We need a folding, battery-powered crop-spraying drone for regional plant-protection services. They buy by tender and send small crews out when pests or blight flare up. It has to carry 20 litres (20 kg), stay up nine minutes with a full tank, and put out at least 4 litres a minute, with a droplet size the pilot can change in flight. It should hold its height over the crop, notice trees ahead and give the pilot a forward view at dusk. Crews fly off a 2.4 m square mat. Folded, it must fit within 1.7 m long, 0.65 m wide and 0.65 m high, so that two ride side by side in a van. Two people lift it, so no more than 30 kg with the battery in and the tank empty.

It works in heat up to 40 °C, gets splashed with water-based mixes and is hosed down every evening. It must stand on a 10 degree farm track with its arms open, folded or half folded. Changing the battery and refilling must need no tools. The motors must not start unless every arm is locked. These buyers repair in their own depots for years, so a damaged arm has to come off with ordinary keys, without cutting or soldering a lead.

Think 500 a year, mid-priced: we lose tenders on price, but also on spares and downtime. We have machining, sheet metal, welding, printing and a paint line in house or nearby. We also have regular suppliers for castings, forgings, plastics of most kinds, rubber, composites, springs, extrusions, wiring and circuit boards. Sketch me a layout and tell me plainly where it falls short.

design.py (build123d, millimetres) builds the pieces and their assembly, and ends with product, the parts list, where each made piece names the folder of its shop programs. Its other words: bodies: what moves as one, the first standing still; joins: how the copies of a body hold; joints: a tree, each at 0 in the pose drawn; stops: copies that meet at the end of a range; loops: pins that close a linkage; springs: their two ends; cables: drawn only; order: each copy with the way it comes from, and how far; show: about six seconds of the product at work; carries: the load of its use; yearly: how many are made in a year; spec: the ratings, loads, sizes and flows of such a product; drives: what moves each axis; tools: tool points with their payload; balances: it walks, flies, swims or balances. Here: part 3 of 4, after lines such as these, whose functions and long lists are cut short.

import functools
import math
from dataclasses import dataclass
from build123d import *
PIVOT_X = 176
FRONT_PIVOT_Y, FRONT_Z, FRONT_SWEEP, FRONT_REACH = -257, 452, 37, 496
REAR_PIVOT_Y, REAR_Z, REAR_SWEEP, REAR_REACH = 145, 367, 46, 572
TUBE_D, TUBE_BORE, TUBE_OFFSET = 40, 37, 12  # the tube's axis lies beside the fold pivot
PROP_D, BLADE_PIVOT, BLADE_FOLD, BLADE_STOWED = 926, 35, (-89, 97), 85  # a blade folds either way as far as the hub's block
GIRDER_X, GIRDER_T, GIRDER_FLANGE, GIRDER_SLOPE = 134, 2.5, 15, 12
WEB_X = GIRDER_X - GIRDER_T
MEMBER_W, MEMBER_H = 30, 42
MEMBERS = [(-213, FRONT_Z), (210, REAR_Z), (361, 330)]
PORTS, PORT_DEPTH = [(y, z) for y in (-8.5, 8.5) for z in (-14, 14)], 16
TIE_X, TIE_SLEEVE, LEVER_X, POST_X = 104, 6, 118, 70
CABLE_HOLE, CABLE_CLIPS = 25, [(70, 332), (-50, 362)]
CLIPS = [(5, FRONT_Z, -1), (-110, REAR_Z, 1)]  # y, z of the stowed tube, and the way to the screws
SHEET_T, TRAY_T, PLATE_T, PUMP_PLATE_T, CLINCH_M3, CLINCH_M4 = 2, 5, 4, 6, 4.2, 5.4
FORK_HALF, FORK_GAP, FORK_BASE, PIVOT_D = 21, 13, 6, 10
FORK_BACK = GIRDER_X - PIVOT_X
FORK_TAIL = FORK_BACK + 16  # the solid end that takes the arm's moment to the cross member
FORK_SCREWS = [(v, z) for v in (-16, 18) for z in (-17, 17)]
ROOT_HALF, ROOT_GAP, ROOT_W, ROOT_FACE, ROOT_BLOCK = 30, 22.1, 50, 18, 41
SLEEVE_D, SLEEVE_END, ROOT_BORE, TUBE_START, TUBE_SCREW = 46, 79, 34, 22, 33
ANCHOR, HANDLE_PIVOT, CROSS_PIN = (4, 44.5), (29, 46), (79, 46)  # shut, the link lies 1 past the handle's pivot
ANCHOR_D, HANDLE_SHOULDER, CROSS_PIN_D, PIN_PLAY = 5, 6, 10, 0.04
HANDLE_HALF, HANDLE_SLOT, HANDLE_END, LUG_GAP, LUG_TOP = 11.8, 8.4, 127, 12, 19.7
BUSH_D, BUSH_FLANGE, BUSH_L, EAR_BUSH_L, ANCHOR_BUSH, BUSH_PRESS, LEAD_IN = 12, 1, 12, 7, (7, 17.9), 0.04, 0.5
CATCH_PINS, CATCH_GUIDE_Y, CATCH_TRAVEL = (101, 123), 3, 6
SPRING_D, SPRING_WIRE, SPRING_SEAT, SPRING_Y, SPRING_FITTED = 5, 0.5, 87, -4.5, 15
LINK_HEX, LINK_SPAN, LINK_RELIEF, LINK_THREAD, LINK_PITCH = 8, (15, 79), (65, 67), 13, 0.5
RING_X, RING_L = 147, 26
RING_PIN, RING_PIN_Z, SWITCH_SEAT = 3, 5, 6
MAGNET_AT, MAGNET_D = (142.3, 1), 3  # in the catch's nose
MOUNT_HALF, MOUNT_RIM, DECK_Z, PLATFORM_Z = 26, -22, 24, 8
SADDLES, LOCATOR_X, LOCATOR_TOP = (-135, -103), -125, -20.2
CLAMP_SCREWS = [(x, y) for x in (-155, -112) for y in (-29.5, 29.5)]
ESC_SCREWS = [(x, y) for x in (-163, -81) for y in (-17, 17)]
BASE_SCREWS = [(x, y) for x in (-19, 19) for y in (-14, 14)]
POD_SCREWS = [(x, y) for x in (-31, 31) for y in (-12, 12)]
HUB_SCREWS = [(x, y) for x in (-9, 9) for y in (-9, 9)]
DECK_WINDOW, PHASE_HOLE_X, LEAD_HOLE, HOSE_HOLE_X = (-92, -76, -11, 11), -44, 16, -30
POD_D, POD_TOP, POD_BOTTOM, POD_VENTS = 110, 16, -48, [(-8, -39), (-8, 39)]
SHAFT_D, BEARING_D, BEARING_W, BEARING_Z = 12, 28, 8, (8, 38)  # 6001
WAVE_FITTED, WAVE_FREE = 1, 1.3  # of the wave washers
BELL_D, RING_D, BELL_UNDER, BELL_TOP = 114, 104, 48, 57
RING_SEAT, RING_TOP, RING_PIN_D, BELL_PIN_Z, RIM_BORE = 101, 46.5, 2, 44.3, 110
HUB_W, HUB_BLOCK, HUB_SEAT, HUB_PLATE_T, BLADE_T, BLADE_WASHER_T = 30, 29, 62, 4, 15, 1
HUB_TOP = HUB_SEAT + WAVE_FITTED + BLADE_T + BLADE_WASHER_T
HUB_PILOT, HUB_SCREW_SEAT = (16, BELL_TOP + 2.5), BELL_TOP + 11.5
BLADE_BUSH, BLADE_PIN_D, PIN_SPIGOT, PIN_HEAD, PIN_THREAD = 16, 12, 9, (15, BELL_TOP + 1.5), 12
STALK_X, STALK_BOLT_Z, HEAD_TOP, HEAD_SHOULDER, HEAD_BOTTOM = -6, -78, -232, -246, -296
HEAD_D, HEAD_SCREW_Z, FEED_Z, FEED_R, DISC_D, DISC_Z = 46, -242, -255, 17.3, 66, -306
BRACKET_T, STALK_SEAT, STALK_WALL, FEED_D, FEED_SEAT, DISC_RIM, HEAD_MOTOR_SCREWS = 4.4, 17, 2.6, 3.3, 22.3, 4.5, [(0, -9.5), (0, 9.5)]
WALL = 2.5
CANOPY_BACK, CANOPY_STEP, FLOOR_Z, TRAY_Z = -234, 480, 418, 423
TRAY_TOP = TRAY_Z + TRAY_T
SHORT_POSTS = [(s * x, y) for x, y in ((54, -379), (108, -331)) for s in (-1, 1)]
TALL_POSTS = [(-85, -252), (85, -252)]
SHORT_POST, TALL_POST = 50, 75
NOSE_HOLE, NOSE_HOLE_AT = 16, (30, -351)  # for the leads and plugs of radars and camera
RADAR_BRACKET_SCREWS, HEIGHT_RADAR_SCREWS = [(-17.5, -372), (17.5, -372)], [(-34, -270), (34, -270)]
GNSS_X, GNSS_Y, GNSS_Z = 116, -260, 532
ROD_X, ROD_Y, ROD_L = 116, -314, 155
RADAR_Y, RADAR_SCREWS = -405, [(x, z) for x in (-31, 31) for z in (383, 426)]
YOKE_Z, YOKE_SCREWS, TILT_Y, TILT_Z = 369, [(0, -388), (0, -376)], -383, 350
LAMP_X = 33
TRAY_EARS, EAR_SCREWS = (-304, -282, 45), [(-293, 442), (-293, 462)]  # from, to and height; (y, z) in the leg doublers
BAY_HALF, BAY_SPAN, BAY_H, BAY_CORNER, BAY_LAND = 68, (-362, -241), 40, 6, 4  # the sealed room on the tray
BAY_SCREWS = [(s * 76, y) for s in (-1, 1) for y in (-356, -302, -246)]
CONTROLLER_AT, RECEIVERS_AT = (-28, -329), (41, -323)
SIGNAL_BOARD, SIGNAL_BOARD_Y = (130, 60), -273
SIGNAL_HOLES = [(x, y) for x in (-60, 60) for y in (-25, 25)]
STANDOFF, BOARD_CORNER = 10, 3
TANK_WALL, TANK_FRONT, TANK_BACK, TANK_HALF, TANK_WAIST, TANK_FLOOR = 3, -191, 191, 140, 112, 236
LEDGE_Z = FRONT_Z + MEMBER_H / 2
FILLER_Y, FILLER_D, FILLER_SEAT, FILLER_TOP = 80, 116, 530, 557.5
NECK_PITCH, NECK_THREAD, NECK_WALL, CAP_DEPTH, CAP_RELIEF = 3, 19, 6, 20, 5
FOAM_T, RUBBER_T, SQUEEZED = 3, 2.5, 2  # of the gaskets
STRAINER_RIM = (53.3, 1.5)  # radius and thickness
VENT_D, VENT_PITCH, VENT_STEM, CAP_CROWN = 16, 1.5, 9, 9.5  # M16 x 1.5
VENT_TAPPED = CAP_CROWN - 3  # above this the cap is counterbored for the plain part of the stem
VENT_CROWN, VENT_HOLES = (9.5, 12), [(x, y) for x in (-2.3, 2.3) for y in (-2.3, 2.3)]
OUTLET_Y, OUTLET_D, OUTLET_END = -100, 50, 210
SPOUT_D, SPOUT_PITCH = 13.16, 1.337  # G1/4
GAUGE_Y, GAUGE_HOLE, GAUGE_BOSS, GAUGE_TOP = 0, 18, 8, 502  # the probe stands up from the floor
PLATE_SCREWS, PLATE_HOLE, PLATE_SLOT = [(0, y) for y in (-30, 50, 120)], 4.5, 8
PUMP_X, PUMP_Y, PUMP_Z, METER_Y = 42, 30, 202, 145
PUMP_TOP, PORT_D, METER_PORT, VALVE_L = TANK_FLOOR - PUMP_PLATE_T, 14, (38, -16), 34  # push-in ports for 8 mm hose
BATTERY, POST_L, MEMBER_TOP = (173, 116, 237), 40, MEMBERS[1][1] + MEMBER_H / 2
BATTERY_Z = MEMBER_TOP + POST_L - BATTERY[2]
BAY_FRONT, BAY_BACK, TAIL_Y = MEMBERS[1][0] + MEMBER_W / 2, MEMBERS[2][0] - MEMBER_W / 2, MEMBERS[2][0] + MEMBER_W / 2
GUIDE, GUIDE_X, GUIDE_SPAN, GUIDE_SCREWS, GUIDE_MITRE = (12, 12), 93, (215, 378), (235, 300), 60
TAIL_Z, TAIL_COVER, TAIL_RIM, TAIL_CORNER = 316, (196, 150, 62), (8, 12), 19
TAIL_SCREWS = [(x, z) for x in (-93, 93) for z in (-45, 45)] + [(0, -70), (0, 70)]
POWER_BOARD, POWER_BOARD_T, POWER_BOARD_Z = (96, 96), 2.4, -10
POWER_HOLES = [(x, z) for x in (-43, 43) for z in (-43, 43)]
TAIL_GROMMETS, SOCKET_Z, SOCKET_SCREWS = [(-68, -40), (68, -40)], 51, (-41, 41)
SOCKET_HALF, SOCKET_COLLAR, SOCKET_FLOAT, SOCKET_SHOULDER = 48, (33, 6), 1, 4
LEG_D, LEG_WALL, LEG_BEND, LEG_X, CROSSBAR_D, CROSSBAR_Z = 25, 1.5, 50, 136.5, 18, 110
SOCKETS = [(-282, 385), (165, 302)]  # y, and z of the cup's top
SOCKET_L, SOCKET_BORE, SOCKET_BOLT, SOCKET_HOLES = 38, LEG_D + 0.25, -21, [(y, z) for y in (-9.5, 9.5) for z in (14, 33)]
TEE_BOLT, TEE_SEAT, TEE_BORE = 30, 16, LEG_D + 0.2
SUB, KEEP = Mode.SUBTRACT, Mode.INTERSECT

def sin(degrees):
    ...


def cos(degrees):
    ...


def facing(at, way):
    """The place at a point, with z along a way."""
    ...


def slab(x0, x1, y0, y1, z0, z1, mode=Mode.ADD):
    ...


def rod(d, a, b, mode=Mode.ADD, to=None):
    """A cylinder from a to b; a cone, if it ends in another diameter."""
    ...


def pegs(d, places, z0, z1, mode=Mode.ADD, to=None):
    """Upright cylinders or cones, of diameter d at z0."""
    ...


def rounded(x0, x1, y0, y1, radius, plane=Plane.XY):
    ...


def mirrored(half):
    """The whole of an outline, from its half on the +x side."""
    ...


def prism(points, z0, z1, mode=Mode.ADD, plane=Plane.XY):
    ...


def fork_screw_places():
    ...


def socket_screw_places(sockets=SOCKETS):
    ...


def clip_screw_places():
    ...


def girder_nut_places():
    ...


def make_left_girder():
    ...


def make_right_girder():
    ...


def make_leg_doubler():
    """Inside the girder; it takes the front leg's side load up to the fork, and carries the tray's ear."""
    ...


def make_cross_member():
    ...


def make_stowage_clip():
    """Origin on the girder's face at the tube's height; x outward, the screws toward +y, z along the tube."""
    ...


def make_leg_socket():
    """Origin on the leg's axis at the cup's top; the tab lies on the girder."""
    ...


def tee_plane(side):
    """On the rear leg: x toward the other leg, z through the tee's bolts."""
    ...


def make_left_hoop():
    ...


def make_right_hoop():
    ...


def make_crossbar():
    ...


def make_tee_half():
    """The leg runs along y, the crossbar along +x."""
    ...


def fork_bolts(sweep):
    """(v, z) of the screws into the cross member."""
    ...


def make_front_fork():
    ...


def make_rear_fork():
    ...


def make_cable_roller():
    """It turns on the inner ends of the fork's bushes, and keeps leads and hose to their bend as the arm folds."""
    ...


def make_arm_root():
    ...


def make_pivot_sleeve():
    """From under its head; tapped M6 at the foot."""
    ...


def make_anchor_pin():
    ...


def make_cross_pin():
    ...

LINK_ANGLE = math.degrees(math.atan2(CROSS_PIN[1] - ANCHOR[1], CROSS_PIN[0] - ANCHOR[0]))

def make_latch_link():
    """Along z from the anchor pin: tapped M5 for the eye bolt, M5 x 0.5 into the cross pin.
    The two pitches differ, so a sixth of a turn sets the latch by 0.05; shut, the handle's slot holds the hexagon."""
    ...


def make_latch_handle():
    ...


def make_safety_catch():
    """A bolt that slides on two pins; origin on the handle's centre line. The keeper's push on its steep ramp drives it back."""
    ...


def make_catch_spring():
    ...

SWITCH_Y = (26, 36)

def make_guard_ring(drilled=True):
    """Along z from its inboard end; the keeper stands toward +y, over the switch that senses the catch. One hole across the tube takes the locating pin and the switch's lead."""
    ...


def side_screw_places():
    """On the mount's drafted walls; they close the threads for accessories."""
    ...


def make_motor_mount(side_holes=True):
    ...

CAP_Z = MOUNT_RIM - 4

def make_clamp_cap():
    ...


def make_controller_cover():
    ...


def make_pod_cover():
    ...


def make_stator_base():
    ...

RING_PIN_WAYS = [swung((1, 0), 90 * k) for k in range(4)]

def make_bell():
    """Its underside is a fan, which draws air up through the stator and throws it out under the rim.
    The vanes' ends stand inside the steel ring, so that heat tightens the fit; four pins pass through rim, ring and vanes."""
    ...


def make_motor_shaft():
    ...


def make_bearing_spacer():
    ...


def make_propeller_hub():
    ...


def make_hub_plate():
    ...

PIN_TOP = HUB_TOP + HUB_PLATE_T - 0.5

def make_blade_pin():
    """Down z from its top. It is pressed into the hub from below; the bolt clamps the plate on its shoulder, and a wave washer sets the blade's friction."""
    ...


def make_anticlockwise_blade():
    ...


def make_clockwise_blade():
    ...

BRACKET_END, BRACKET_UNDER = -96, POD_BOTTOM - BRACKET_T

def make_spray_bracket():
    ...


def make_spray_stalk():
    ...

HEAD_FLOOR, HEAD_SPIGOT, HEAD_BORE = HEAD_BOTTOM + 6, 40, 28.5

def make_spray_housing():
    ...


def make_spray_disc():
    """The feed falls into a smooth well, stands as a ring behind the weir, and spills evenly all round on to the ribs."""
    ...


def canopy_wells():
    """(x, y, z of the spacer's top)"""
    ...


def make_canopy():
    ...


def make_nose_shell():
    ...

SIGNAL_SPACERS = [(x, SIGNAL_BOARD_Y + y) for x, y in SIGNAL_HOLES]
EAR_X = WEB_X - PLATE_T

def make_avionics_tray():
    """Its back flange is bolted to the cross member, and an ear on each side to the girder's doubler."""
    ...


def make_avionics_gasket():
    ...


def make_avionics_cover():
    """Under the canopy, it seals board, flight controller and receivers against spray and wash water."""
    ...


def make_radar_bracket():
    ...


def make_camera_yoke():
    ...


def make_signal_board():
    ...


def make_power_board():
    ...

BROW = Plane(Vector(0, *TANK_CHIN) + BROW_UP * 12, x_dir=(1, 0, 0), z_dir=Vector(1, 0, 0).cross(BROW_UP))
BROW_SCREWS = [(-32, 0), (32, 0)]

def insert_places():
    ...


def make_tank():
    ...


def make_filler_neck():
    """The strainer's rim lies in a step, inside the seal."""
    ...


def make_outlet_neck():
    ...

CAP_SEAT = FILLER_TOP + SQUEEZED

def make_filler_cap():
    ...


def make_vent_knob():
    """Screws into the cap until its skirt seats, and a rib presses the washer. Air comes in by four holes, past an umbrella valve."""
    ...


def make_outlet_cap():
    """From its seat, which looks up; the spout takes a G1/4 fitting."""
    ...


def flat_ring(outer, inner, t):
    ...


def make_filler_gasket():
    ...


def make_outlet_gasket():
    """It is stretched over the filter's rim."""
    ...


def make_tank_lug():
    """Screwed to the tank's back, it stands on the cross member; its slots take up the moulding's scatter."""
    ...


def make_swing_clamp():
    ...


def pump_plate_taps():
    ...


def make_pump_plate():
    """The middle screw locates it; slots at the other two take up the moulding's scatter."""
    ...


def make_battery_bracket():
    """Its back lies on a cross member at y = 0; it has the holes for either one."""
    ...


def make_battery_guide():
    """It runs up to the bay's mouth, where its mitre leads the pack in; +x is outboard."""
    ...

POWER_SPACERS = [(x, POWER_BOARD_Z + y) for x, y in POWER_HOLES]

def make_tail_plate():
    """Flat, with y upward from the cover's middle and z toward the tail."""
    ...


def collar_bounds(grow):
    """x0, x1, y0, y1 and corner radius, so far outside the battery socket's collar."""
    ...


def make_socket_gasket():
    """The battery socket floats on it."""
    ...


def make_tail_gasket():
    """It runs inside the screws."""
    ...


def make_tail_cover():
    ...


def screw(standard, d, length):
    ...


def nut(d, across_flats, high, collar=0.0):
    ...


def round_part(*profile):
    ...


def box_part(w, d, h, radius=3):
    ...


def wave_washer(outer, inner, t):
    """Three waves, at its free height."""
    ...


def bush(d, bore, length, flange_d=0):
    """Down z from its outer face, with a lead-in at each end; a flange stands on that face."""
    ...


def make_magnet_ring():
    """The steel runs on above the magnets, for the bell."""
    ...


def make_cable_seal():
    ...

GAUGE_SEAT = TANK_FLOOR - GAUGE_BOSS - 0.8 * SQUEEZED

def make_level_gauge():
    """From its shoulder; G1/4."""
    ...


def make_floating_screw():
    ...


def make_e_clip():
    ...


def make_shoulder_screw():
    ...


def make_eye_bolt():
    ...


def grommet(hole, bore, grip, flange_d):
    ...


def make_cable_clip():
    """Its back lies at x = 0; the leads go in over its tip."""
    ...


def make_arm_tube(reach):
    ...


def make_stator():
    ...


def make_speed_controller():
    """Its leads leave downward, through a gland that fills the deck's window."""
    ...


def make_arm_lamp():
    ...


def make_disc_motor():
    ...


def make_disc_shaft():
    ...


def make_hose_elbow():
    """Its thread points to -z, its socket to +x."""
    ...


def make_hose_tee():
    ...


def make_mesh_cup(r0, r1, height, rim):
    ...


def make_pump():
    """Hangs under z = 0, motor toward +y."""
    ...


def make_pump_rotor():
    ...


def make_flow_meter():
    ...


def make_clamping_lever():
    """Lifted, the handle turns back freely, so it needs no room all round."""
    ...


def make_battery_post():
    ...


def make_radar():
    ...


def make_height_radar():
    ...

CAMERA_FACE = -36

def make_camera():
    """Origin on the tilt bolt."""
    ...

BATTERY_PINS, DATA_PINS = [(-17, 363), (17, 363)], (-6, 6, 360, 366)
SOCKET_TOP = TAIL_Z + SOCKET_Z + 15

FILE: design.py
def make_battery():
    w, front, top = BATTERY[0] / 2, (BAY_FRONT + BAY_BACK - BATTERY[1]) / 2, BATTERY_Z + BATTERY[2]
    with BuildPart() as battery:
        extrude(rounded(-w, w, front, front + BATTERY[1], 4, Plane.XY.offset(BATTERY_Z)), BATTERY[2])
        chamfer(battery.edges().filter_by(Axis.Z, reverse=True), 3)
        prism(mirrored([(55, top), (48, top + 24, 6)]), -front - 48, -front - 68, plane=Plane.XZ)
        prism(mirrored([(44, top), (40, top + 15, 3)]), -front - 47, -front - 69, SUB, Plane.XZ)
        slab(-30, 30, front + BATTERY[1], TAIL_Y - 5, SOCKET_TOP + 1.5, SOCKET_TOP + 30)  # its plug stays clear, so the shelves bear the weight
        pegs(10, BATTERY_PINS, SOCKET_TOP - 13, SOCKET_TOP + 1.5)
        pegs(10, BATTERY_PINS, SOCKET_TOP - 13, SOCKET_TOP - 14, to=8)
        slab(*DATA_PINS, SOCKET_TOP - 6, SOCKET_TOP + 1.5)
    return battery.part


SOCKET_BACK = TAIL_Y - SQUEEZED

def make_battery_socket():
    """Its collar takes the leads through the tail plate."""
    z, (x0, x1, y0, y1) = TAIL_Z + SOCKET_Z, DATA_PINS
    with BuildPart() as socket:
        slab(-SOCKET_HALF, SOCKET_HALF, SOCKET_BACK - 22, SOCKET_BACK, SOCKET_TOP - 29, SOCKET_TOP)
        extrude(rounded(*collar_bounds(0), Plane((0, SOCKET_BACK, z), x_dir=(-1, 0, 0), z_dir=(0, 1, 0))), SQUEEZED + SHEET_T + 2)
        pegs(10.05, BATTERY_PINS, SOCKET_TOP - 16, SOCKET_TOP, SUB)
        pegs(13, BATTERY_PINS, SOCKET_TOP, SOCKET_TOP - 1.5, SUB, 10.05)
        slab(x0 - 0.2, x1 + 0.2, y0 - 0.2, y1 + 0.2, SOCKET_TOP - 8, SOCKET_TOP, SUB)
        for x in SOCKET_SCREWS:
            rod(3, (x, SOCKET_BACK, z), (x, SOCKET_BACK - 9, z), SUB)
    return socket.part


# ---------------------------------------------------------------- places
@dataclass
class Arm:
    name: str
    side: int  # -1 left, 1 right
    end: int  # -1 front, 1 rear
    hub_angle: float
    blade_angles: tuple  # how far each blade stands from straight

    def __post_init__(self):
        y, z, self.sweep, self.reach = (FRONT_PIVOT_Y, FRONT_Z, FRONT_SWEEP, FRONT_REACH) if self.end < 0 else (REAR_PIVOT_Y, REAR_Z, REAR_SWEEP, REAR_REACH)
        self.hand = self.side * self.end  # 1: the latch lies to the left of the arm, and the rotor turns anticlockwise
        self.heading = 90 - self.side * (90 - self.end * self.sweep)
        self.upright = Pos(self.side * PIVOT_X, y, z) * Rot(0, 0, self.heading)
        self.root = self.upright * Rot(90 - 90 * self.hand, 0, 0)
        self.fork = self.root * Rot(0, 0, -self.sweep)
        self.link = self.root * Pos(*ANCHOR) * Location(Plane((0, 0, 0), x_dir=(0, 0, 1), z_dir=(cos(LINK_ANGLE), sin(LINK_ANGLE), 0)))
        self.ring = self.root * Location(Plane((RING_X, TUBE_OFFSET, 0), x_dir=(0, 0, -1), z_dir=(1, 0, 0)))
        self.pod = self.at(self.reach, TUBE_OFFSET)
        self.hub = self.pod * Rot(0, 0, self.hub_angle - self.heading)
        self.bolts = [self.hub * Rot(0, 0, turn) * Pos(BLADE_PIVOT, 0, 0) for turn in (0, 180)]
        self.blades = [bolt * Pos(0, 0, HUB_SEAT + WAVE_FITTED + BLADE_T / 2) * Rot(0, 0, angle) for bolt, angle in zip(self.bolts, self.blade_angles)]

    def at(self, x, y, z=0.0):
        """Upright, at a point of the arm's frame."""
        return self.upright * Pos(x, self.hand * y, z)


ARMS = [Arm("front left", -1, -1, -58, (27, 4)), Arm("front right", 1, -1, 38, (0, 3)), Arm("rear left", -1, 1, 20, (2, 4)), Arm("rear right", 1, 1, -52, (6, -4))]
FRONT_ARMS, REAR_ARMS = ARMS[:2], ARMS[2:]
SIDES = (-1, 1)
FLIP = Rot(180, 0, 0)
TAIL = Location(Plane((0, TAIL_Y, TAIL_Z), x_dir=(-1, 0, 0), z_dir=(0, 1, 0)))
CAMERA = Pos(0, TILT_Y, TILT_Z)
BRACKETS = [Pos(0, BAY_FRONT, 0), Pos(0, BAY_BACK, 0) * Rot(0, 0, 180)]
PUMPS = [Pos(side * PUMP_X, PUMP_Y, PUMP_TOP) for side in SIDES]
TEES = [Location(tee_plane(side)) for side in SIDES]
TANK_CLAMPS = [Pos(side * LEVER_X, MEMBERS[0][0], LEDGE_Z) for side in SIDES]
TANK_LUGS, BATTERY_POSTS = ([Pos(side * x, MEMBERS[1][0], MEMBER_TOP) * Rot(0, 0, 90) for side in SIDES] for x in (LEVER_X, POST_X))
BATTERY_CLAMPS = [post * Pos(0, 0, POST_L) for post in BATTERY_POSTS]
POWER_FRAME = TAIL * Pos(0, POWER_BOARD_Z, STANDOFF)
SIGNAL_FRAME = Pos(0, SIGNAL_BOARD_Y, TRAY_Z + STANDOFF)


def on_web(x, places, way=1):
    """On both girders, looking outward (way 1) or inward."""
    return [facing((side * x, y, z), (side * way, 0, 0)) for side in SIDES for y, z in places]


def above(places, z):
    return [Pos(x, y, z) for x, y in places]


def below(places, z):
    return [Pos(x, y, z) * FLIP for x, y in places]


def on_pods(places, arms=ARMS):
    return [arm.pod * place for arm in arms for place in places]


def on_hinges(place, height):
    """On the upper and the lower face of each hinge, looking outward."""
    return [arm.at(*place) * turn * Pos(0, 0, height) for arm in ARMS for turn in (Location(), FLIP)]


def on_heads(places):
    return on_pods([Pos(STALK_X, 0, 0) * place for place in places], REAR_ARMS)


def on_bolts(*heights):
    return [bolt * Pos(0, 0, z) for arm in ARMS for bolt in arm.bolts for z in heights]


def copies(piece, places):
    return [place * piece for place in places]


if __name__ == "__main__":
    button = functools.partial(screw, "ISO7380")
    cap_screw = functools.partial(screw, "ISO4762")
    clinch_m3 = round_part((1.5, -0.9), (2.1, -0.9), (2.1, 0), (3.15, 0), (3.15, 1.5), (1.5, 1.5))
    clinch_m4 = round_part((2, -0.9), (2.7, -0.9), (2.7, 0), (3.95, 0), (3.95, 2), (2, 2))
    lock_m3, lock_m4, thin_m8 = nut(3, 5.5, 2.4, 1.6), nut(4, 7, 3.2, 1.8), nut(8, 13, 4)
    large_washer = flat_ring(18, 6.4, 1.6)
    standoff = flat_ring(4.2, 3, STANDOFF)
    tie_places = [(x, y, z) for y, z in MEMBERS for x in (-TIE_X, TIE_X)]
    socket_places = [Pos(side * LEG_X, y, z) * Rot(0, 0, 90 - 90 * side) for side in SIDES for y, z in SOCKETS]
    tee_seats = [(tee, x, seat) for tee in TEES for x, seat in ((0, TEE_SEAT), (TEE_BOLT, TEE_SEAT - 3))]
    assembly = Compound(children=[
        Location() * make_left_girder(),  # Left girder-1
        Location() * make_right_girder(),  # Right girder-1
        *copies(make_cross_member(), [Pos(0, y, z) for y, z in MEMBERS]),  # Cross member
        *copies(flat_ring(TIE_SLEEVE + 0.04, 4.3, MEMBER_W), [facing((x, y - MEMBER_W / 2, z), (0, 1, 0)) for x, y, z in tie_places]),  # Tie sleeve
        *copies(clinch_m4, on_web(WEB_X, girder_nut_places(), -1)),  # Girder nut
        *copies(make_cable_clip(), [Pos(side * WEB_X, y, z) * Rot(0, 0, 90 + 90 * side) for side in SIDES for y, z in CABLE_CLIPS]),  # Cable clip
        *copies(make_leg_doubler(), [Pos(-WEB_X, 0, 0), Pos(WEB_X - PLATE_T, 0, 0)]),  # Leg doubler
        *copies(button(5, 16), on_web(GIRDER_X, [(MEMBERS[2][0] + y, MEMBERS[2][1] + z) for y, z in PORTS])),  # Member screw
        *copies(make_front_fork(), [arm.fork for arm in FRONT_ARMS]),  # Front fork
        *copies(make_rear_fork(), [arm.fork for arm in REAR_ARMS]),  # Rear fork
        *copies(screw("ISO10642", 5, 30), [arm.fork * facing((FORK_TAIL, v, z), (1, 0, 0)) for arm in ARMS for v, z in fork_bolts(arm.sweep)]),  # Fork bolt
        *copies(button(4, 12), [arm.fork * facing((FORK_BACK - GIRDER_T, v, z), (-1, 0, 0)) for arm in REAR_ARMS for v, z in FORK_SCREWS]),  # Fork screw
        *copies(button(4, 16), on_web(WEB_X - PLATE_T, fork_screw_places()[:4], -1)),  # Doubler screw
        *copies(grommet(CABLE_HOLE, 21, GIRDER_T + FORK_BASE, 32), [arm.fork * facing((FORK_BACK - GIRDER_T, 0, 0), (-1, 0, 0)) for arm in ARMS]),  # Grommet
        *copies(make_cable_roller(), [arm.root for arm in ARMS]),  # Cable roller
        *copies(make_stowage_clip(), [Location(Plane((side * GIRDER_X, y, z), x_dir=(side, 0, 0), z_dir=(0, -side * way, 0))) for side in SIDES for y, z, way in CLIPS]),  # Stowage clip
        *copies(button(4, 10), on_web(GIRDER_X + 4.5, clip_screw_places())),  # Clip screw
        *copies(make_leg_socket(), socket_places),  # Leg socket
        *copies(button(4, 12), on_web(GIRDER_X + 5, socket_screw_places())),  # Socket screw
        Location() * make_left_hoop(),  # Left hoop-1
        Location() * make_right_hoop(),  # Right hoop-1
        *copies(button(4, 40), [p * facing((-17, 0, SOCKET_BOLT), (-1, 0, 0)) for p in socket_places]),  # Leg bolt
        *copies(lock_m4, [p * facing((17, 0, SOCKET_BOLT), (1, 0, 0)) for p in socket_places]),  # Leg nut
        Location() * make_crossbar(),  # Crossbar-1
        *copies(make_tee_half(), [tee * turn for tee in TEES for turn in (Location(), FLIP)]),  # Tee half
        *copies(button(4, 40), [tee * Pos(x, 0, seat) for tee, x, seat in tee_seats[::2]]),  # Tee leg bolt
        *copies(button(4, 35), [tee * Pos(x, 0, seat) for tee, x, seat in tee_seats[1::2]]),  # Tee bar bolt
        *copies(lock_m4, [tee * Pos(x, 0, -seat) * FLIP for tee, x, seat in tee_seats]),  # Tee nut

        *copies(make_arm_root(), [arm.root for arm in ARMS]),  # Arm root
        *copies(bush(BUSH_D, PIVOT_D, EAR_BUSH_L), on_hinges((0, 0), ROOT_HALF - LEAD_IN)),  # Ear bush
        *copies(make_pivot_sleeve(), [arm.at(0, 0, ROOT_HALF) for arm in ARMS]),  # Pivot sleeve
        *copies(large_washer, [arm.at(0, 0, -ROOT_HALF - 0.1) * FLIP for arm in ARMS]),  # Sleeve washer
        *copies(button(6, 12), [arm.at(0, 0, -ROOT_HALF - 1.7) * FLIP for arm in ARMS]),  # Pivot screw
        *copies(bush(BUSH_D, PIVOT_D, BUSH_L, 18), on_hinges((0, 0), FORK_HALF)),  # Pivot washer
        *copies(make_arm_tube(FRONT_REACH), [arm.at(0, TUBE_OFFSET) for arm in FRONT_ARMS]),  # Front tube
        *copies(make_arm_tube(REAR_REACH), [arm.at(0, TUBE_OFFSET) for arm in REAR_ARMS]),  # Rear tube
        *copies(screw("ISO4026", 5, 12), [arm.at(TUBE_SCREW, TUBE_OFFSET) * p for arm in ARMS for p in (Pos(0, 0, ROOT_HALF), Pos(0, 0, -ROOT_HALF) * FLIP)]),  # Tube screw
        *copies(make_guard_ring(), [arm.ring for arm in ARMS]),  # Guard ring
        *copies(flat_ring(RING_PIN, 0, 5), [arm.ring * facing((0, -TUBE_D / 2 - 3.2, RING_PIN_Z), (0, 1, 0)) for arm in ARMS]),  # Ring pin
        *copies(box_part(10, SWITCH_Y[1] - SWITCH_Y[0], SWITCH_SEAT - 0.5, 1), [arm.ring * Pos(0, sum(SWITCH_Y) / 2, SWITCH_SEAT) * FLIP for arm in ARMS]),  # Arm switch
        *copies(make_anchor_pin(), [arm.at(*ANCHOR, FORK_HALF) for arm in ARMS]),  # Anchor pin
        *copies(make_e_clip(), [arm.at(*ANCHOR, -FORK_HALF - 0.82) * Rot(0, 0, 180 - arm.hand * arm.sweep) for arm in ARMS]),  # Anchor clip
        *copies(bush(ANCHOR_BUSH[0], ANCHOR_D, ANCHOR_BUSH[1]), on_hinges(ANCHOR, FORK_HALF)),  # Anchor spacer
        *copies(make_eye_bolt(), [arm.link for arm in ARMS]),  # Eye bolt
        *copies(make_latch_link(), [arm.link * Rot(0, 0, 90) for arm in ARMS]),  # Latch link
        *copies(make_cross_pin(), [arm.root * Pos(*CROSS_PIN) * Rot(0, 0, LINK_ANGLE) for arm in ARMS]),  # Cross pin
        *copies(make_latch_handle(), [arm.root for arm in ARMS]),  # Latch handle
        *copies(make_shoulder_screw(), [arm.at(*HANDLE_PIVOT) * p for arm in ARMS for p in (Pos(0, 0, HANDLE_HALF + 8), Pos(0, 0, -HANDLE_HALF - 8) * FLIP)]),  # Handle screw
        *copies(make_safety_catch(), [arm.root * Pos(0, HANDLE_PIVOT[1]) for arm in ARMS]),  # Safety catch
        *copies(flat_ring(MAGNET_D, 0, 8), [arm.root * Pos(MAGNET_AT[0], HANDLE_PIVOT[1] + MAGNET_AT[1], -4) for arm in ARMS]),  # Arm magnet
        *copies(make_catch_spring(), [arm.root * facing((SPRING_SEAT, HANDLE_PIVOT[1] + SPRING_Y, 0), (1, 0, 0)) for arm in ARMS]),  # Catch spring
        *copies(flat_ring(3, 0, 24), [arm.at(x, HANDLE_PIVOT[1] + CATCH_GUIDE_Y, -12) for arm in ARMS for x in CATCH_PINS]),  # Catch pin

        *copies(make_motor_mount(), on_pods([Location()])),  # Motor mount
        *copies(grommet(LEAD_HOLE, 14, 4, 18), on_pods([Pos(PHASE_HOLE_X, 0, PLATFORM_Z)])),  # Pod grommet
        *copies(button(3, 5), on_pods([Location(wall) for wall in side_screw_places()])),  # Mount screw
        *copies(make_clamp_cap(), on_pods([Location()])),  # Clamp cap
        *copies(cap_screw(4, 12), on_pods(below(CLAMP_SCREWS, CAP_Z))),  # Clamp screw
        *copies(screw("ISO4026", 5, 10), on_pods(below([(LOCATOR_X, 0)], CAP_Z))),  # Locating screw
        *copies(make_speed_controller(), on_pods([Location()])),  # Speed controller
        *copies(make_arm_lamp(), on_pods([Location()])),  # Arm lamp
        *copies(make_controller_cover(), on_pods([Location()])),  # Controller cover
        *copies(button(3, 10), on_pods(below(ESC_SCREWS, DECK_Z - 3))),  # Controller screw
        *copies(make_stator_base(), on_pods([Location()])),  # Stator base
        *copies(button(4, 10), on_pods(below(BASE_SCREWS, PLATFORM_Z - 4))),  # Base screw
        *copies(flat_ring(BEARING_D, 17.7, BEARING_W), on_pods([Pos(0, 0, z) for z in BEARING_Z])),  # Bearing outer ring
        *copies(flat_ring(17.1, SHAFT_D, BEARING_W), on_pods([Pos(0, 0, z) for z in BEARING_Z])),  # Bearing inner ring
        *copies(make_bearing_spacer(), on_pods([Pos(0, 0, BEARING_Z[0] + BEARING_W)])),  # Bearing spacer
        *copies(wave_washer(27.5, 23, 0.3), on_pods([Pos(0, 0, BEARING_Z[1] - WAVE_FITTED)])),  # Bearing spring
        *copies(flat_ring(17, 12.2, 2), on_pods([Pos(0, 0, BELL_UNDER - 2)])),  # Bell shim
        *copies(make_stator(), on_pods([Location()])),  # Stator
        *copies(make_magnet_ring(), [arm.hub for arm in ARMS]),  # Magnet ring
        *copies(make_bell(), [arm.hub for arm in ARMS]),  # Bell
        *copies(flat_ring(RING_PIN_D, 0, 10), [arm.hub * facing((x * (BELL_D / 2 - 0.2), y * (BELL_D / 2 - 0.2), BELL_PIN_Z), (-x, -y, 0)) for arm in ARMS for x, y in RING_PIN_WAYS]),  # Bell pin
        *copies(make_motor_shaft(), on_pods([Location()])),  # Motor shaft
        *copies(flat_ring(15, 5.3, 1.2), on_pods([Pos(0, 0, BEARING_Z[0] - 1.2)])),  # Shaft washer
        *copies(cap_screw(5, 12), on_pods(below([(0, 0)], BEARING_Z[0] - 1.2))),  # Shaft screw
        *copies(make_pod_cover(), on_pods([Location()])),  # Pod cover
        *copies(cap_screw(3, 35), on_pods(below(POD_SCREWS, POD_BOTTOM), FRONT_ARMS)),  # Pod screw
        *copies(make_propeller_hub(), [arm.hub for arm in ARMS]),  # Propeller hub
        *copies(cap_screw(4, 20), [arm.hub * p for arm in ARMS for p in above(HUB_SCREWS, HUB_SCREW_SEAT)]),  # Hub screw
        *copies(make_blade_pin(), [place * FLIP for place in on_bolts(PIN_TOP)]),  # Blade pin
        *copies(wave_washer(24, BLADE_PIN_D + 0.4, 0.4), on_bolts(HUB_SEAT)),  # Blade spring
        *copies(bush(BLADE_BUSH + 0.05, BLADE_PIN_D + 0.02, BLADE_T), on_bolts(HUB_TOP - BLADE_WASHER_T)),  # Blade bush
        *copies(flat_ring(HUB_W, BLADE_PIN_D + 0.2, BLADE_WASHER_T), on_bolts(HUB_TOP - BLADE_WASHER_T)),  # Blade washer
        *copies(make_anticlockwise_blade(), [blade for arm in ARMS if arm.hand > 0 for blade in arm.blades]),  # Anticlockwise blade
        *copies(make_clockwise_blade(), [blade for arm in ARMS if arm.hand < 0 for blade in arm.blades]),  # Clockwise blade
        *copies(make_hub_plate(), [arm.hub * Pos(0, 0, HUB_TOP) for arm in ARMS]),  # Hub plate
        *copies(large_washer, on_bolts(HUB_TOP + HUB_PLATE_T)),  # Bolt washer
        *copies(button(6, 12), on_bolts(HUB_TOP + HUB_PLATE_T + 1.6)),  # Blade bolt

        *copies(make_spray_bracket(), on_pods([Location()], REAR_ARMS)),  # Spray bracket
        *copies(cap_screw(3, 40), on_pods(below(POD_SCREWS, BRACKET_UNDER), REAR_ARMS)),  # Bracket screw
        *copies(make_spray_stalk(), on_heads([Location()])),  # Spray stalk
        *copies(cap_screw(3, 40), on_heads([facing((0, STALK_SEAT, STALK_BOLT_Z), (0, 1, 0))])),  # Stalk bolt
        *copies(lock_m3, on_heads([facing((0, -STALK_SEAT, STALK_BOLT_Z), (0, -1, 0))])),  # Stalk nut
        *copies(make_spray_housing(), on_heads([Location()])),  # Spray housing
        *copies(Torus(19.75, 0.75), on_heads([Pos(0, 0, HEAD_TOP - 3)])),  # Housing seal
        *copies(button(3, 8), on_heads([facing((0, way * 22.95, HEAD_SCREW_Z), (0, way, 0)) for way in SIDES])),  # Housing screw
        *copies(make_disc_motor(), on_heads([Location()])),  # Disc motor
        *copies(make_disc_shaft(), on_heads([Location()])),  # Disc shaft
        *copies(button(3, 10), on_heads(below(HEAD_MOTOR_SCREWS, HEAD_BOTTOM))),  # Disc motor screw
        *copies(make_spray_disc(), on_heads([Pos(0, 0, DISC_Z)])),  # Spray disc
        *copies(button(3, 8), on_heads(below([(0, 0)], DISC_Z))),  # Disc screw
        *copies(make_hose_elbow(), on_heads([Location(Plane((-FEED_SEAT, 0, FEED_Z), x_dir=(0, 0, 1), z_dir=(-1, 0, 0)))])),  # Hose elbow

        Location() * make_avionics_tray(),  # Avionics tray-1
        *copies(button(4, 40), [facing((x, y + way * MEMBER_W / 2, z), (0, way, 0)) for (x, y, z), way in zip(tie_places, (1, 1, -1, -1))]),  # Tie bolt
        *copies(button(4, 40), [facing((x, TAIL_Y + SHEET_T, z), (0, 1, 0)) for x, y, z in tie_places[4:]]),  # Tail bolt
        *copies(clinch_m4, [facing((x, y + way * (MEMBER_W / 2 + t), z), (0, way, 0)) for (x, y, z), (way, t) in zip(tie_places, [(-1, TRAY_T)] * 2 + [(1, SHEET_T)] * 2 + [(-1, SHEET_T)] * 2)]),  # Tie nut
        *copies(button(4, 10), on_web(EAR_X - TRAY_T, EAR_SCREWS, -1)),  # Ear screw
        *copies(clinch_m3, above(RADAR_BRACKET_SCREWS + HEIGHT_RADAR_SCREWS, TRAY_TOP) + below(BAY_SCREWS, TRAY_Z)),  # Tray nut
        Pos(*NOSE_HOLE_AT, TRAY_TOP) * grommet(NOSE_HOLE, 14, TRAY_T, 18),  # Tray grommet-1
        *copies(standoff, above(SIGNAL_SPACERS, TRAY_Z) + [TAIL * p for p in above(POWER_SPACERS, 0)]),  # Board standoff
        SIGNAL_FRAME * make_signal_board(),  # Signal board-1
        *copies(button(3, 8), [SIGNAL_FRAME * p for p in above(SIGNAL_HOLES, 1.6)] + [POWER_FRAME * p for p in above(POWER_HOLES, POWER_BOARD_T)]),  # Board screw
        Pos(*CONTROLLER_AT, TRAY_TOP) * box_part(66, 40, 4),  # Damping pad-1
        Pos(*CONTROLLER_AT, TRAY_TOP + 4) * box_part(73, 46, 18),  # Flight controller-1
        Pos(*RECEIVERS_AT, TRAY_TOP + 15) * box_part(46, 34, 13),  # Radio receiver-1
        Pos(*RECEIVERS_AT, TRAY_TOP) * box_part(46, 34, 15),  # Satellite receiver-1
        Pos(0, 0, TRAY_TOP) * make_avionics_gasket(),  # Avionics gasket-1
        *copies(make_cable_seal(), [Pos(side * (BAY_HALF + 1.5), 0, TRAY_TOP + SQUEEZED) for side in SIDES]),  # Cable seal
        Pos(0, 0, TRAY_TOP + SQUEEZED) * make_avionics_cover(),  # Avionics cover-1
        *copies(button(3, 12), above(BAY_SCREWS, TRAY_TOP + SQUEEZED + 3)),  # Cover screw
        *copies(nut(3, 5, SHORT_POST), above(SHORT_POSTS, TRAY_TOP)),  # Short spacer
        *copies(nut(3, 5, TALL_POST), above(TALL_POSTS, TRAY_TOP)),  # Tall spacer
        Location() * make_nose_shell(),  # Nose shell-1
        *copies(button(3, 16), below(SHORT_POSTS + TALL_POSTS, FLOOR_Z) + below(RADAR_BRACKET_SCREWS + HEIGHT_RADAR_SCREWS, FLOOR_Z - SHEET_T)),  # Shell screw
        Location() * make_canopy(),  # Canopy-1
        *copies(cap_screw(3, 10), [Pos(x, y, z + WALL) for x, y, z in canopy_wells()]),  # Canopy screw
        *copies(round_part((0, -8), (4, -8), (4, 0), (14, 0), (13.5, 28, 2), (0, 28)), above([(side * GNSS_X, GNSS_Y) for side in SIDES], GNSS_Z)),  # Satellite antenna
        *copies(round_part((0, -6.5), (4, -6.5), (4, 0), (5.5, 0), (5.5, 22), (4.6, 24), (4.6, 95), (3, 115), (2.6, ROD_L, 2), (0, ROD_L)), below([(side * ROD_X, ROD_Y) for side in SIDES], FLOOR_Z)),  # Rod antenna
        *copies(thin_m8, below([(side * GNSS_X, GNSS_Y) for side in SIDES], GNSS_Z - WALL) + above([(side * ROD_X, ROD_Y) for side in SIDES], FLOOR_Z + WALL)),  # Antenna nut
        Location() * make_radar_bracket(),  # Radar bracket-1
        *copies(clinch_m3, [facing((x, RADAR_Y + SHEET_T, z), (0, 1, 0)) for x, z in RADAR_SCREWS] + above(YOKE_SCREWS, YOKE_Z + SHEET_T)),  # Bracket nut
        Location() * make_radar(),  # Radar-1
        *copies(button(3, 8), [facing((x, RADAR_Y - 3, z), (0, -1, 0)) for x, z in RADAR_SCREWS] + below(YOKE_SCREWS, YOKE_Z - SHEET_T)),  # Radar screw
        Pos(0, HEIGHT_RADAR_SCREWS[0][1], FLOOR_Z) * make_height_radar(),  # Height radar-1
        Location() * make_camera_yoke(),  # Camera yoke-1
        CAMERA * make_camera(),  # Camera-1
        *copies(round_part((0, 0), (9, 0), (9, 6.5), (6, 8), (0, 8.5)), [CAMERA * facing((side * LAMP_X, CAMERA_FACE + 6, 0), (0, -1, 0)) for side in SIDES]),  # Head lamp
        CAMERA * facing((14, 0, 0), (1, 0, 0)) * cap_screw(4, 35),  # Tilt bolt-1
        CAMERA * facing((-14, 0, 0), (-1, 0, 0)) * lock_m4,  # Tilt nut-1

        Location() * make_tank(),  # Tank-1
        Pos(0, FILLER_Y, FILLER_SEAT) * make_filler_neck(),  # Filler neck-1
        Pos(0, OUTLET_Y, TANK_FLOOR) * FLIP * make_outlet_neck(),  # Outlet neck-1
        *copies(round_part((2, 0), (2.5, 0), (2.5, -8), (2, -8)), insert_places()),  # Tank insert
        Pos(0, FILLER_Y, FILLER_TOP - STRAINER_RIM[1]) * make_mesh_cup(51.5, 46, -70, STRAINER_RIM),  # Strainer-1
        Pos(0, FILLER_Y, FILLER_TOP) * make_filler_gasket(),  # Filler gasket-1
        Pos(0, FILLER_Y, CAP_SEAT) * make_filler_cap(),  # Filler cap-1
        Pos(0, FILLER_Y, CAP_SEAT + CAP_CROWN) * flat_ring(28, 17, SQUEEZED),  # Vent washer-1
        Pos(0, FILLER_Y, CAP_SEAT + CAP_CROWN) * make_vent_knob(),  # Vent knob-1
        Pos(0, FILLER_Y, CAP_SEAT + CAP_CROWN + VENT_CROWN[0]) * round_part((0, -1.2), (4.9, -0.5), (4.9, 0), (1, 0), (1, 2.5), (1.4, 2.5), (0.7, 3.7), (0, 3.7)),  # Vent valve-1
        Pos(0, OUTLET_Y, OUTLET_END - SQUEEZED) * make_outlet_gasket(),  # Outlet gasket-1
        Pos(0, OUTLET_Y, OUTLET_END) * make_mesh_cup(17.5, 14, 28, (18, 2)),  # Outlet filter-1
        Pos(0, OUTLET_Y, OUTLET_END - SQUEEZED) * make_outlet_cap(),  # Outlet cap-1
        Pos(0, OUTLET_Y, OUTLET_END - 14) * Rot(0, 0, 90) * make_hose_tee(),  # Hose tee-1
        Pos(0, GAUGE_Y, TANK_FLOOR) * round_part((SPOUT_D / 2, TANK_WALL), (GAUGE_HOLE / 2 - 0.1, TANK_WALL), (GAUGE_HOLE / 2 - 0.1, 0), (13, 0), (13, -GAUGE_BOSS), (SPOUT_D / 2, -GAUGE_BOSS)),  # Gauge boss-1
        Pos(0, GAUGE_Y, GAUGE_SEAT) * flat_ring(19.6, SPOUT_D + 0.2, SQUEEZED),  # Gauge seal-1
        Pos(0, GAUGE_Y, GAUGE_SEAT) * make_level_gauge(),  # Level gauge-1

        *copies(button(4, 6), [Location(BROW) * p for p in above(BROW_SCREWS, 0)]),  # Brow screw
        Location() * make_pump_plate(),  # Pump plate-1
        *copies(button(4, 12), below(PLATE_SCREWS, PUMP_TOP)),  # Plate screw
        *copies(make_pump(), PUMPS),  # Pump
        *copies(make_pump_rotor(), PUMPS),  # Pump rotor
        Pos(0, METER_Y, PUMP_TOP) * make_flow_meter(),  # Flow meter-1
        *copies(button(4, 8), below(pump_plate_taps(), PUMP_TOP - 3)),  # Pump screw
        *copies(round_part((0, -14), (4, -14), (4, 3), (7, 3), (7, VALVE_L, 1), (0, VALVE_L)), [facing((side * METER_PORT[0], METER_Y, PUMP_TOP + METER_PORT[1]), (side, 0, 0)) for side in SIDES]),  # Anti-drip valve
        *copies(make_tank_lug(), [Pos(side * LEVER_X, 0, 0) for side in SIDES]),  # Tank lug
        *copies(button(4, 10), [p * Pos(0, 0, PLATE_T) for p in insert_places()[-2:]]),  # Lug screw
        *copies(make_battery_post(), BATTERY_POSTS),  # Battery post
        *copies(make_swing_clamp(), [p * Rot(0, 0, 90 + side * 35) for p, side in zip(TANK_CLAMPS, SIDES)] + BATTERY_CLAMPS),  # Swing clamp
        *copies(make_clamping_lever(), [p * Pos(0, 0, PLATE_T) for p in (TANK_CLAMPS[0] * Rot(0, 0, 180), TANK_CLAMPS[1], *TANK_LUGS, *BATTERY_CLAMPS)]),  # Clamping lever

        *copies(make_battery_bracket(), BRACKETS),  # Battery bracket
        *copies(make_battery_guide(), [p * Pos(side * GUIDE_X, SHEET_T + GUIDE[1] * (side < 0), 0) * Rot(0, 0, 90 - 90 * side) for p in BRACKETS for side in SIDES]),  # Battery guide
        *copies(screw("TAPPING", 3.5, 13), [p * facing((side * GUIDE_X, 0, z), (0, -1, 0)) for p in BRACKETS for side in SIDES for z in GUIDE_SCREWS]),  # Guide screw
        Location() * make_battery(),  # Battery-1
        TAIL * make_tail_plate(),  # Tail plate-1
        *copies(clinch_m3, [TAIL * p for p in below(TAIL_SCREWS, 0)]),  # Tail nut
        *copies(grommet(CABLE_HOLE, 21, SHEET_T, 32), [TAIL * p for p in above(TAIL_GROMMETS, SHEET_T)]),  # Tail grommet
        Location() * make_battery_socket(),  # Battery socket-1
        TAIL * Pos(0, SOCKET_Z, -FOAM_T) * make_socket_gasket(),  # Socket gasket-1
        *copies(make_floating_screw(), [TAIL * Pos(x, SOCKET_Z, SHEET_T) for x in SOCKET_SCREWS]),  # Battery socket screw
        POWER_FRAME * make_power_board(),  # Power board-1
        TAIL * Pos(0, 0, SHEET_T) * make_tail_gasket(),  # Tail gasket-1
        TAIL * Pos(0, 0, SHEET_T + SQUEEZED) * make_tail_cover(),  # Tail cover-1
        *copies(button(3, 10), [TAIL * p for p in above(TAIL_SCREWS, SHEET_T + SQUEEZED + 3)]),  # Tail screw
    ])


# ---------------------------------------------------------------- the product
def made(name, material, finish, **more):
    return name, {"folder": name.lower().replace(" ", "_"), "material": material, "finish": finish, **more}


def bought(name, what, finish="stainless steel", **more):
    return name, {"bought": what, "finish": finish, **more}


def thread(d, pitch, start, end, male=False):
    return {"male": male, "d": d, "pitch": pitch, "from": list(start), "to": list(end)}


BLACK, ANODISED, PLASTIC, MILKY, BARE = "#1b1c1f paint", "#1b1c1f anodised aluminium", "#1e1f22 plastic", "#e9ecea plastic", "aluminium"
ALLOY, SHEET, DIE_CAST, NYLON, STAINLESS, HARD_STAINLESS = "aluminium 6061-T6", "aluminium 5052-H32", "aluminium A380", "PA6-GF30", "stainless steel 303", "stainless steel 420"
FASTENERS = {
    "ISO7380 M3x5": ["Mount screw"], "ISO7380 M3x8": ["Housing screw", "Disc screw", "Board screw", "Radar screw"], "ISO7380 M3x10": ["Controller screw", "Disc motor screw", "Tail screw"], "ISO7380 M3x12": ["Cover screw"], "ISO7380 M3x16": ["Shell screw"],
    "ISO7380 M4x6": ["Brow screw"], "ISO7380 M4x8": ["Pump screw"], "ISO7380 M4x10": ["Ear screw", "Clip screw", "Base screw", "Lug screw"], "ISO7380 M4x12": ["Fork screw", "Socket screw", "Plate screw"], "ISO7380 M4x16": ["Doubler screw"],
    "ISO7380 M4x35": ["Tee bar bolt"], "ISO7380 M4x40": ["Leg bolt", "Tee leg bolt", "Tie bolt", "Tail bolt"], "ISO7380 M5x16": ["Member screw"], "ISO7380 M6x12": ["Pivot screw", "Blade bolt"],
    "ISO4762 M3x10": ["Canopy screw"], "ISO4762 M3x35": ["Pod screw"], "ISO4762 M3x40": ["Bracket screw", "Stalk bolt"], "ISO4762 M4x12": ["Clamp screw"], "ISO4762 M4x20": ["Hub screw"], "ISO4762 M4x35": ["Tilt bolt"],
    "ISO4762 M5x12": ["Shaft screw"], "ISO10642 M5x30": ["Fork bolt"], "ISO4026 M5x10": ["Locating screw"], "ISO4026 M5x12": ["Tube screw"], "TAPPING 3.5x13": ["Guide screw"], "ISO10511 M3": ["Stalk nut"], "ISO10511 M4": ["Leg nut", "Tee nut", "Tilt nut"],
    "ISO4035 M8": ["Antenna nut"], "CLINCH M3": ["Tray nut", "Bracket nut", "Tail nut"], "CLINCH M4": ["Girder nut", "Tie nut"], "STANDOFF M3x10": ["Board standoff"],
    "DIN6799 4": ["Anchor clip"], "MAGNET 3x8": ["Arm magnet"], "BEARING 6001": ["Bearing outer ring", "Bearing inner ring"]}
MOTOR = "frameless outer-rotor brushless motor 9620 (wound stator and magnet ring), 100 rpm/V, 52 V, 2000 W rated, 5500 W peak"
DISC_MOTOR = "sealed brushless motor 28 x 40 with driver, 52 V 60 W, 16000 rpm"
PUMP = "brushless motor with driver and diaphragm pump head, 52 V 55 W, 3 L/min"

# Plastics that see the sun are UV-stabilised grades, and both boards are varnished.
PIECES = dict([
    made("Left girder", SHEET, ANODISED), made("Right girder", SHEET, ANODISED), made("Cross member", "aluminium 6063-T6", ANODISED), made("Front fork", ALLOY, ANODISED), made("Rear fork", "aluminium 7075-T7351", ANODISED),
    made("Stowage clip", "TPU", PLASTIC),  # Shore 74 D; a folded tube spreads each jaw by 2.5 on its way in
    made("Leg doubler", ALLOY, ANODISED), made("Leg socket", DIE_CAST, BLACK), made("Left hoop", ALLOY, BLACK), made("Right hoop", ALLOY, BLACK), made("Crossbar", ALLOY, BLACK),
    made("Tee half", NYLON, PLASTIC), made("Arm root", ALLOY, ANODISED), made("Pivot sleeve", HARD_STAINLESS, "stainless steel"), made("Guard ring", NYLON, PLASTIC), made("Anchor pin", HARD_STAINLESS, "stainless steel"),
    made("Latch link", STAINLESS, "stainless steel", threads=[thread(5, LINK_PITCH, (0, 0, LINK_RELIEF[1]), (0, 0, LINK_SPAN[1]), True)]), made("Cross pin", STAINLESS, "stainless steel", threads=[thread(5, LINK_PITCH, (-CROSS_PIN_D / 2, 0, 0), (CROSS_PIN_D / 2, 0, 0))]),
    made("Latch handle", ALLOY, ANODISED), made("Safety catch", "acetal (POM)", "#8c1c24 plastic"), made("Catch spring", "stainless steel 304", "stainless steel"),
    made("Motor mount", DIE_CAST, BLACK), made("Clamp cap", DIE_CAST, BLACK), made("Controller cover", DIE_CAST, BLACK), made("Stator base", ALLOY, ANODISED), made("Bearing spacer", ALLOY, BARE), made("Bell", ALLOY, ANODISED),
    made("Motor shaft", HARD_STAINLESS, "stainless steel"), made("Pod cover", "PC-ABS", "#5c5f63 plastic"), made("Propeller hub", "aluminium 7075-T6", ANODISED), made("Blade pin", STAINLESS, "stainless steel"),
    made("Anticlockwise blade", NYLON, "#45484d plastic"), made("Clockwise blade", NYLON, "#45484d plastic"), made("Hub plate", ALLOY, ANODISED),
    made("Spray bracket", NYLON, PLASTIC), made("Spray stalk", NYLON, PLASTIC), made("Spray housing", ALLOY, ANODISED), made("Spray disc", "PP", PLASTIC),
    made("Avionics tray", SHEET, ANODISED), made("Signal board", "FR4", "green"), made("Power board", "FR4", "black"), made("Nose shell", "PC-ABS", "#3c404a plastic"), made("Canopy", "PC-ABS", "#4c515c plastic"),
    made("Radar bracket", SHEET, ANODISED), made("Camera yoke", SHEET, ANODISED),
    made("Tank", "HDPE", MILKY),
    *(made(name, "HDPE", MILKY, threads=[thread(d, NECK_PITCH, (0, 0, length - NECK_THREAD), (0, 0, length), True)])
      for name, d, length in (("Filler neck", FILLER_D, FILLER_TOP - FILLER_SEAT), ("Outlet neck", OUTLET_D, TANK_FLOOR - OUTLET_END))),
    made("Filler cap", "PP", "#35383c plastic", threads=[thread(FILLER_D, NECK_PITCH, (0, 0, -CAP_DEPTH), (0, 0, -CAP_RELIEF)), thread(VENT_D, VENT_PITCH, (0, 0, VENT_TAPPED), (0, 0, 0))]),
    made("Vent knob", "PP", "#e2622b plastic", threads=[thread(VENT_D, VENT_PITCH, (0, 0, -1.5 * VENT_PITCH), (0, 0, -VENT_STEM), True)]),
    made("Outlet cap", "PP", PLASTIC, threads=[thread(OUTLET_D, NECK_PITCH, (0, 0, CAP_DEPTH), (0, 0, CAP_RELIEF)), thread(SPOUT_D, SPOUT_PITCH, (0, 0, -12), (0, 0, 0))]),
    made("Filler gasket", "foam", "black rubber"), made("Tail gasket", "foam", "black rubber"),  # closed-cell EPDM
    made("Outlet gasket", "rubber FKM", "black rubber"), made("Swing clamp", SHEET, ANODISED), made("Tank lug", SHEET, ANODISED), made("Pump plate", SHEET, ANODISED),
    made("Battery bracket", SHEET, ANODISED), made("Battery guide", "acetal (POM)", PLASTIC), made("Tail plate", SHEET, ANODISED), made("Tail cover", "PC-ABS V0", "#4c515c plastic"),
    made("Cable roller", "acetal (POM)", PLASTIC), made("Avionics cover", "PC-ABS V0", "#4c515c plastic"), made("Avionics gasket", "foam", "black rubber"), made("Socket gasket", "foam", "black rubber"),
    *(bought(name, what) for what, names in FASTENERS.items() for name in names),
    bought("Housing seal", "ORING 38x1.5", "black rubber"), bought("Tank insert", "INSERT M4x8", "brass"),
    *(bought(name, "large washer ISO 7093 M6", material="stainless steel 304", grams=2.8) for name in ("Sleeve washer", "Bolt washer")),
    *(bought(name, f"rubber membrane grommet for a hole of {hole}, wall {wall}", "black rubber", material="rubber EPDM", grams=grams)
      for name, hole, wall, grams in (("Grommet", CABLE_HOLE, GIRDER_T + FORK_BASE, 3), ("Tail grommet", CABLE_HOLE, SHEET_T, 2), ("Pod grommet", LEAD_HOLE, 4, 0.6), ("Tray grommet", NOSE_HOLE, TRAY_T, 0.4))),
    bought("Cable clip", "self-adhesive nylon cable clip 44 x 9", PLASTIC, material="PA6", grams=3),
    bought("Catch pin", "slotted spring pin ISO 8752 3 x 24", material="stainless spring steel 301", grams=0.8),
    bought("Tie sleeve", "split, sprung stainless spacer sleeve 6 x 4.3 x 30", material="stainless steel 304", grams=3.3),
    bought("Arm switch", "potted Hall switch 10 x 10 x 5.5, 5 V, with its lead", PLASTIC, material="epoxy", grams=2),
    bought("Ring pin", "slotted spring pin ISO 8752 3 x 5", material="stainless spring steel 301", grams=0.2), bought("Bell pin", "slotted spring pin ISO 8752 2 x 10", material="stainless spring steel 301", grams=0.15),
    bought("Pivot washer", "flanged PTFE-lined stainless plain bush 10 x 12 x 12", material="stainless steel 316", grams=4), bought("Ear bush", "PTFE-lined stainless plain bush 10 x 12 x 7", material="stainless steel 316", grams=1.8),
    bought("Blade bush", "sintered bronze bush 12 x 16 x 15", "bronze", material="sintered bronze", grams=9),
    bought("Blade spring", "stainless wave washer 24 x 12.4 x 0.4, 1.3 high", material="stainless spring steel 301", grams=1, flexible=True),
    bought("Bearing spring", "bearing preload wave washer 27.5 x 23 x 0.3, 1.3 high", material="stainless spring steel 301", grams=0.4, flexible=True),
    bought("Cable seal", "split rubber cable entry seal 30 x 25 for six leads", "black rubber", material="rubber EPDM", grams=3),
    bought("Battery socket screw", "stainless shoulder screw 4 x 4, M3, large head", material="stainless steel 304", grams=2, threads=[thread(3, 0.5, (0, 0, -SHEET_T - SQUEEZED), (0, 0, -SHEET_T - SQUEEZED - 6), True)]),
    bought("Front tube", "carbon fibre tube 40 x 37, cut to 378 and drilled", "#25272a plastic", material="carbon fibre", grams=106),
    bought("Rear tube", "carbon fibre tube 40 x 37, cut to 454 and drilled", "#25272a plastic", material="carbon fibre", grams=128),
    bought("Anchor spacer", "sintered bronze bush 5 x 7 x 17.9", "bronze", material="sintered bronze", grams=2.3),
    bought("Eye bolt", "stainless eye bolt DIN 444 B M5 x 25", material="stainless steel 304", grams=7, threads=[thread(5, 0.8, (0, 0, 9), (0, 0, 25), True)]),
    bought("Handle screw", "stainless shoulder screw 6 x 8, M5", material="stainless steel 304", grams=5, threads=[thread(5, 0.8, (0, 0, -8), (0, 0, -14), True)]),
    bought("Speed controller", "potted brushless speed controller, 52 V, 80 A rated, 150 A peak, which reports current, speed and temperature by CAN", PLASTIC, material="epoxy", grams=75),
    bought("Arm lamp", "LED position lamp 12 V 1 W", "#d9dde2 plastic", material="PC", grams=12),
    bought("Bell shim", "spacer ring 12 x 17 x 2", material="stainless steel 304", grams=2), bought("Shaft washer", "large washer ISO 7093 M5", material="stainless steel 304", grams=1.5),
    bought("Stator", MOTOR, "copper", material="electrical steel M270-35A", grams=560), bought("Magnet ring", MOTOR, BLACK, material="steel", grams=205),
    bought("Blade washer", "PTFE thrust washer 30 x 12.2 x 1", PLASTIC, material="PTFE", grams=1.2),
    bought("Disc motor", DISC_MOTOR, BLACK, material="aluminium", grams=95, threads=[thread(3, 0.5, (x, y, HEAD_FLOOR), (x, y, HEAD_FLOOR + 6)) for x, y in HEAD_MOTOR_SCREWS]),
    bought("Disc shaft", DISC_MOTOR, material="stainless steel 316", grams=3.5, threads=[thread(3, 0.5, (0, 0, DISC_Z + 2), (0, 0, DISC_Z + 10))]),
    bought("Hose elbow", "push-in elbow M5 for 8 mm hose", PLASTIC, material="PBT", grams=7, threads=[thread(5, 0.8, (0, 0, 0), (0, 0, -3.5), True)]),
    bought("Hose tee", "push-in tee G1/4 for 8 mm hose", PLASTIC, material="PBT", grams=18, threads=[thread(SPOUT_D, SPOUT_PITCH, (0, 0, 0), (0, 0, 10), True)]),
    bought("Damping pad", "self-adhesive damping foam pad 66 x 40 x 4", "grey foam", material="foam", grams=2),
    bought("Flight controller", "flight controller with gyroscopes, accelerometers and barometer, 5 V 3 W", BLACK, material="aluminium", grams=87),
    bought("Radio receiver", "radio and video receiver 2.4 GHz, 12 V 3 W", BLACK, material="aluminium", grams=40),
    bought("Satellite receiver", "dual-antenna satellite receiver, 5 V 1 W", BLACK, material="aluminium", grams=45),
    *(bought(name, f"aluminium hexagon spacer M3 x {length}, tapped at both ends", BARE, material="aluminium", grams=length / 25, threads=[thread(3, 0.5, (0, 0, 0), (0, 0, 10)), thread(3, 0.5, (0, 0, length), (0, 0, length - 10))])
      for name, length in (("Short spacer", SHORT_POST), ("Tall spacer", TALL_POST))),
    bought("Satellite antenna", "helical satellite antenna 28 x 28, M8 stud", "#44484f plastic", material="ABS", grams=20, threads=[thread(8, 1.25, (0, 0, 0), (0, 0, -8), True)]),
    bought("Rod antenna", "rod antenna 2.4 GHz, M8 stud", PLASTIC, material="TPE", grams=16, threads=[thread(8, 1.25, (0, 0, 0), (0, 0, -6.5), True)]),
    bought("Radar", "obstacle radar 24 GHz, 12 V 2 W", "#26292d plastic", material="ABS", grams=85), bought("Height radar", "height radar 24 GHz, 12 V 2 W", PLASTIC, material="ABS", grams=60),
    bought("Camera", "sealed pilot camera with two lamp seats, 12 V 2 W", BLACK, material="aluminium", grams=70, threads=[thread(18, 1, (x, CAMERA_FACE, 0), (x, CAMERA_FACE + 6, 0)) for x in (-LAMP_X, LAMP_X)]),
    bought("Head lamp", "screw-in LED spot lamp M18 x 1, 12 V 3 W", "#e8e6dc plastic", material="PC", grams=5, threads=[thread(18, 1, (0, 0, 6), (0, 0, 0), True)]),
    bought("Strainer", "mesh filler strainer 106", "white plastic", material="PP", grams=25), bought("Outlet filter", "mesh suction filter 36", "white plastic", material="PP", grams=4),
    bought("Level gauge", "capacitive level probe 8 x 275, G1/4, 5 V", PLASTIC, material="PP", grams=35, threads=[thread(SPOUT_D, SPOUT_PITCH, (0, 0, 1), (0, 0, 11), True)]),
    bought("Gauge boss", "spin-weld tank boss G1/4", MILKY, material="HDPE", grams=3.5, threads=[thread(SPOUT_D, SPOUT_PITCH, (0, 0, -GAUGE_BOSS), (0, 0, TANK_WALL))]),
    bought("Gauge seal", "rubber washer for G1/4, 2 thick", "black rubber", material="rubber FKM", grams=0.6),
    bought("Vent washer", "rubber washer 28 x 17 x 2", "black rubber", material="rubber FKM", grams=1.5), bought("Vent valve", "umbrella valve 10, opens at 2 mbar", "black rubber", material="rubber FKM", grams=0.2),
    bought("Anti-drip valve", "plug-in check valve for 8 mm hose, opens at 0.3 bar", PLASTIC, material="PP", grams=9),
    bought("Pump", PUMP, PLASTIC, material="PP-GF30", grams=260), bought("Pump rotor", PUMP, BLACK, material="steel", grams=90), bought("Flow meter", "two-channel flow meter, 5 V", "white plastic", material="PP", grams=60),
    bought("Clamping lever", "adjustable clamping lever 45, stainless stud M5 x 12", PLASTIC, material="PA6-GF30", grams=16, threads=[thread(5, 0.8, (0, 0, 0), (0, 0, -12), True)]),
    bought("Battery post", "stainless hexagon spacer M5 x 40, with stud", material="stainless steel 303", grams=26, threads=[thread(5, 0.8, (0, 0, 0), (0, 0, -8), True), thread(5, 0.8, (0, 0, POST_L), (0, 0, POST_L - 12))]),
    bought("Battery", "lithium battery pack 14S 51.8 V 22 Ah, 440 A for 30 s, with protection board that measures the current and reports by CAN, thermistor, fuse and power switch", "#2a2c30 plastic", material="PC-ABS V0", grams=7200),
    bought("Battery socket", "floating two-pole spark-limiting battery socket 60 V, 300 A rated, 500 A for 30 s, with three data contacts", PLASTIC, material="PA6-GF30 V0", grams=110,
           threads=[thread(3, 0.5, (x, SOCKET_BACK, TAIL_Z + SOCKET_Z), (x, SOCKET_BACK - 9, TAIL_Z + SOCKET_Z)) for x in SOCKET_SCREWS]),
])
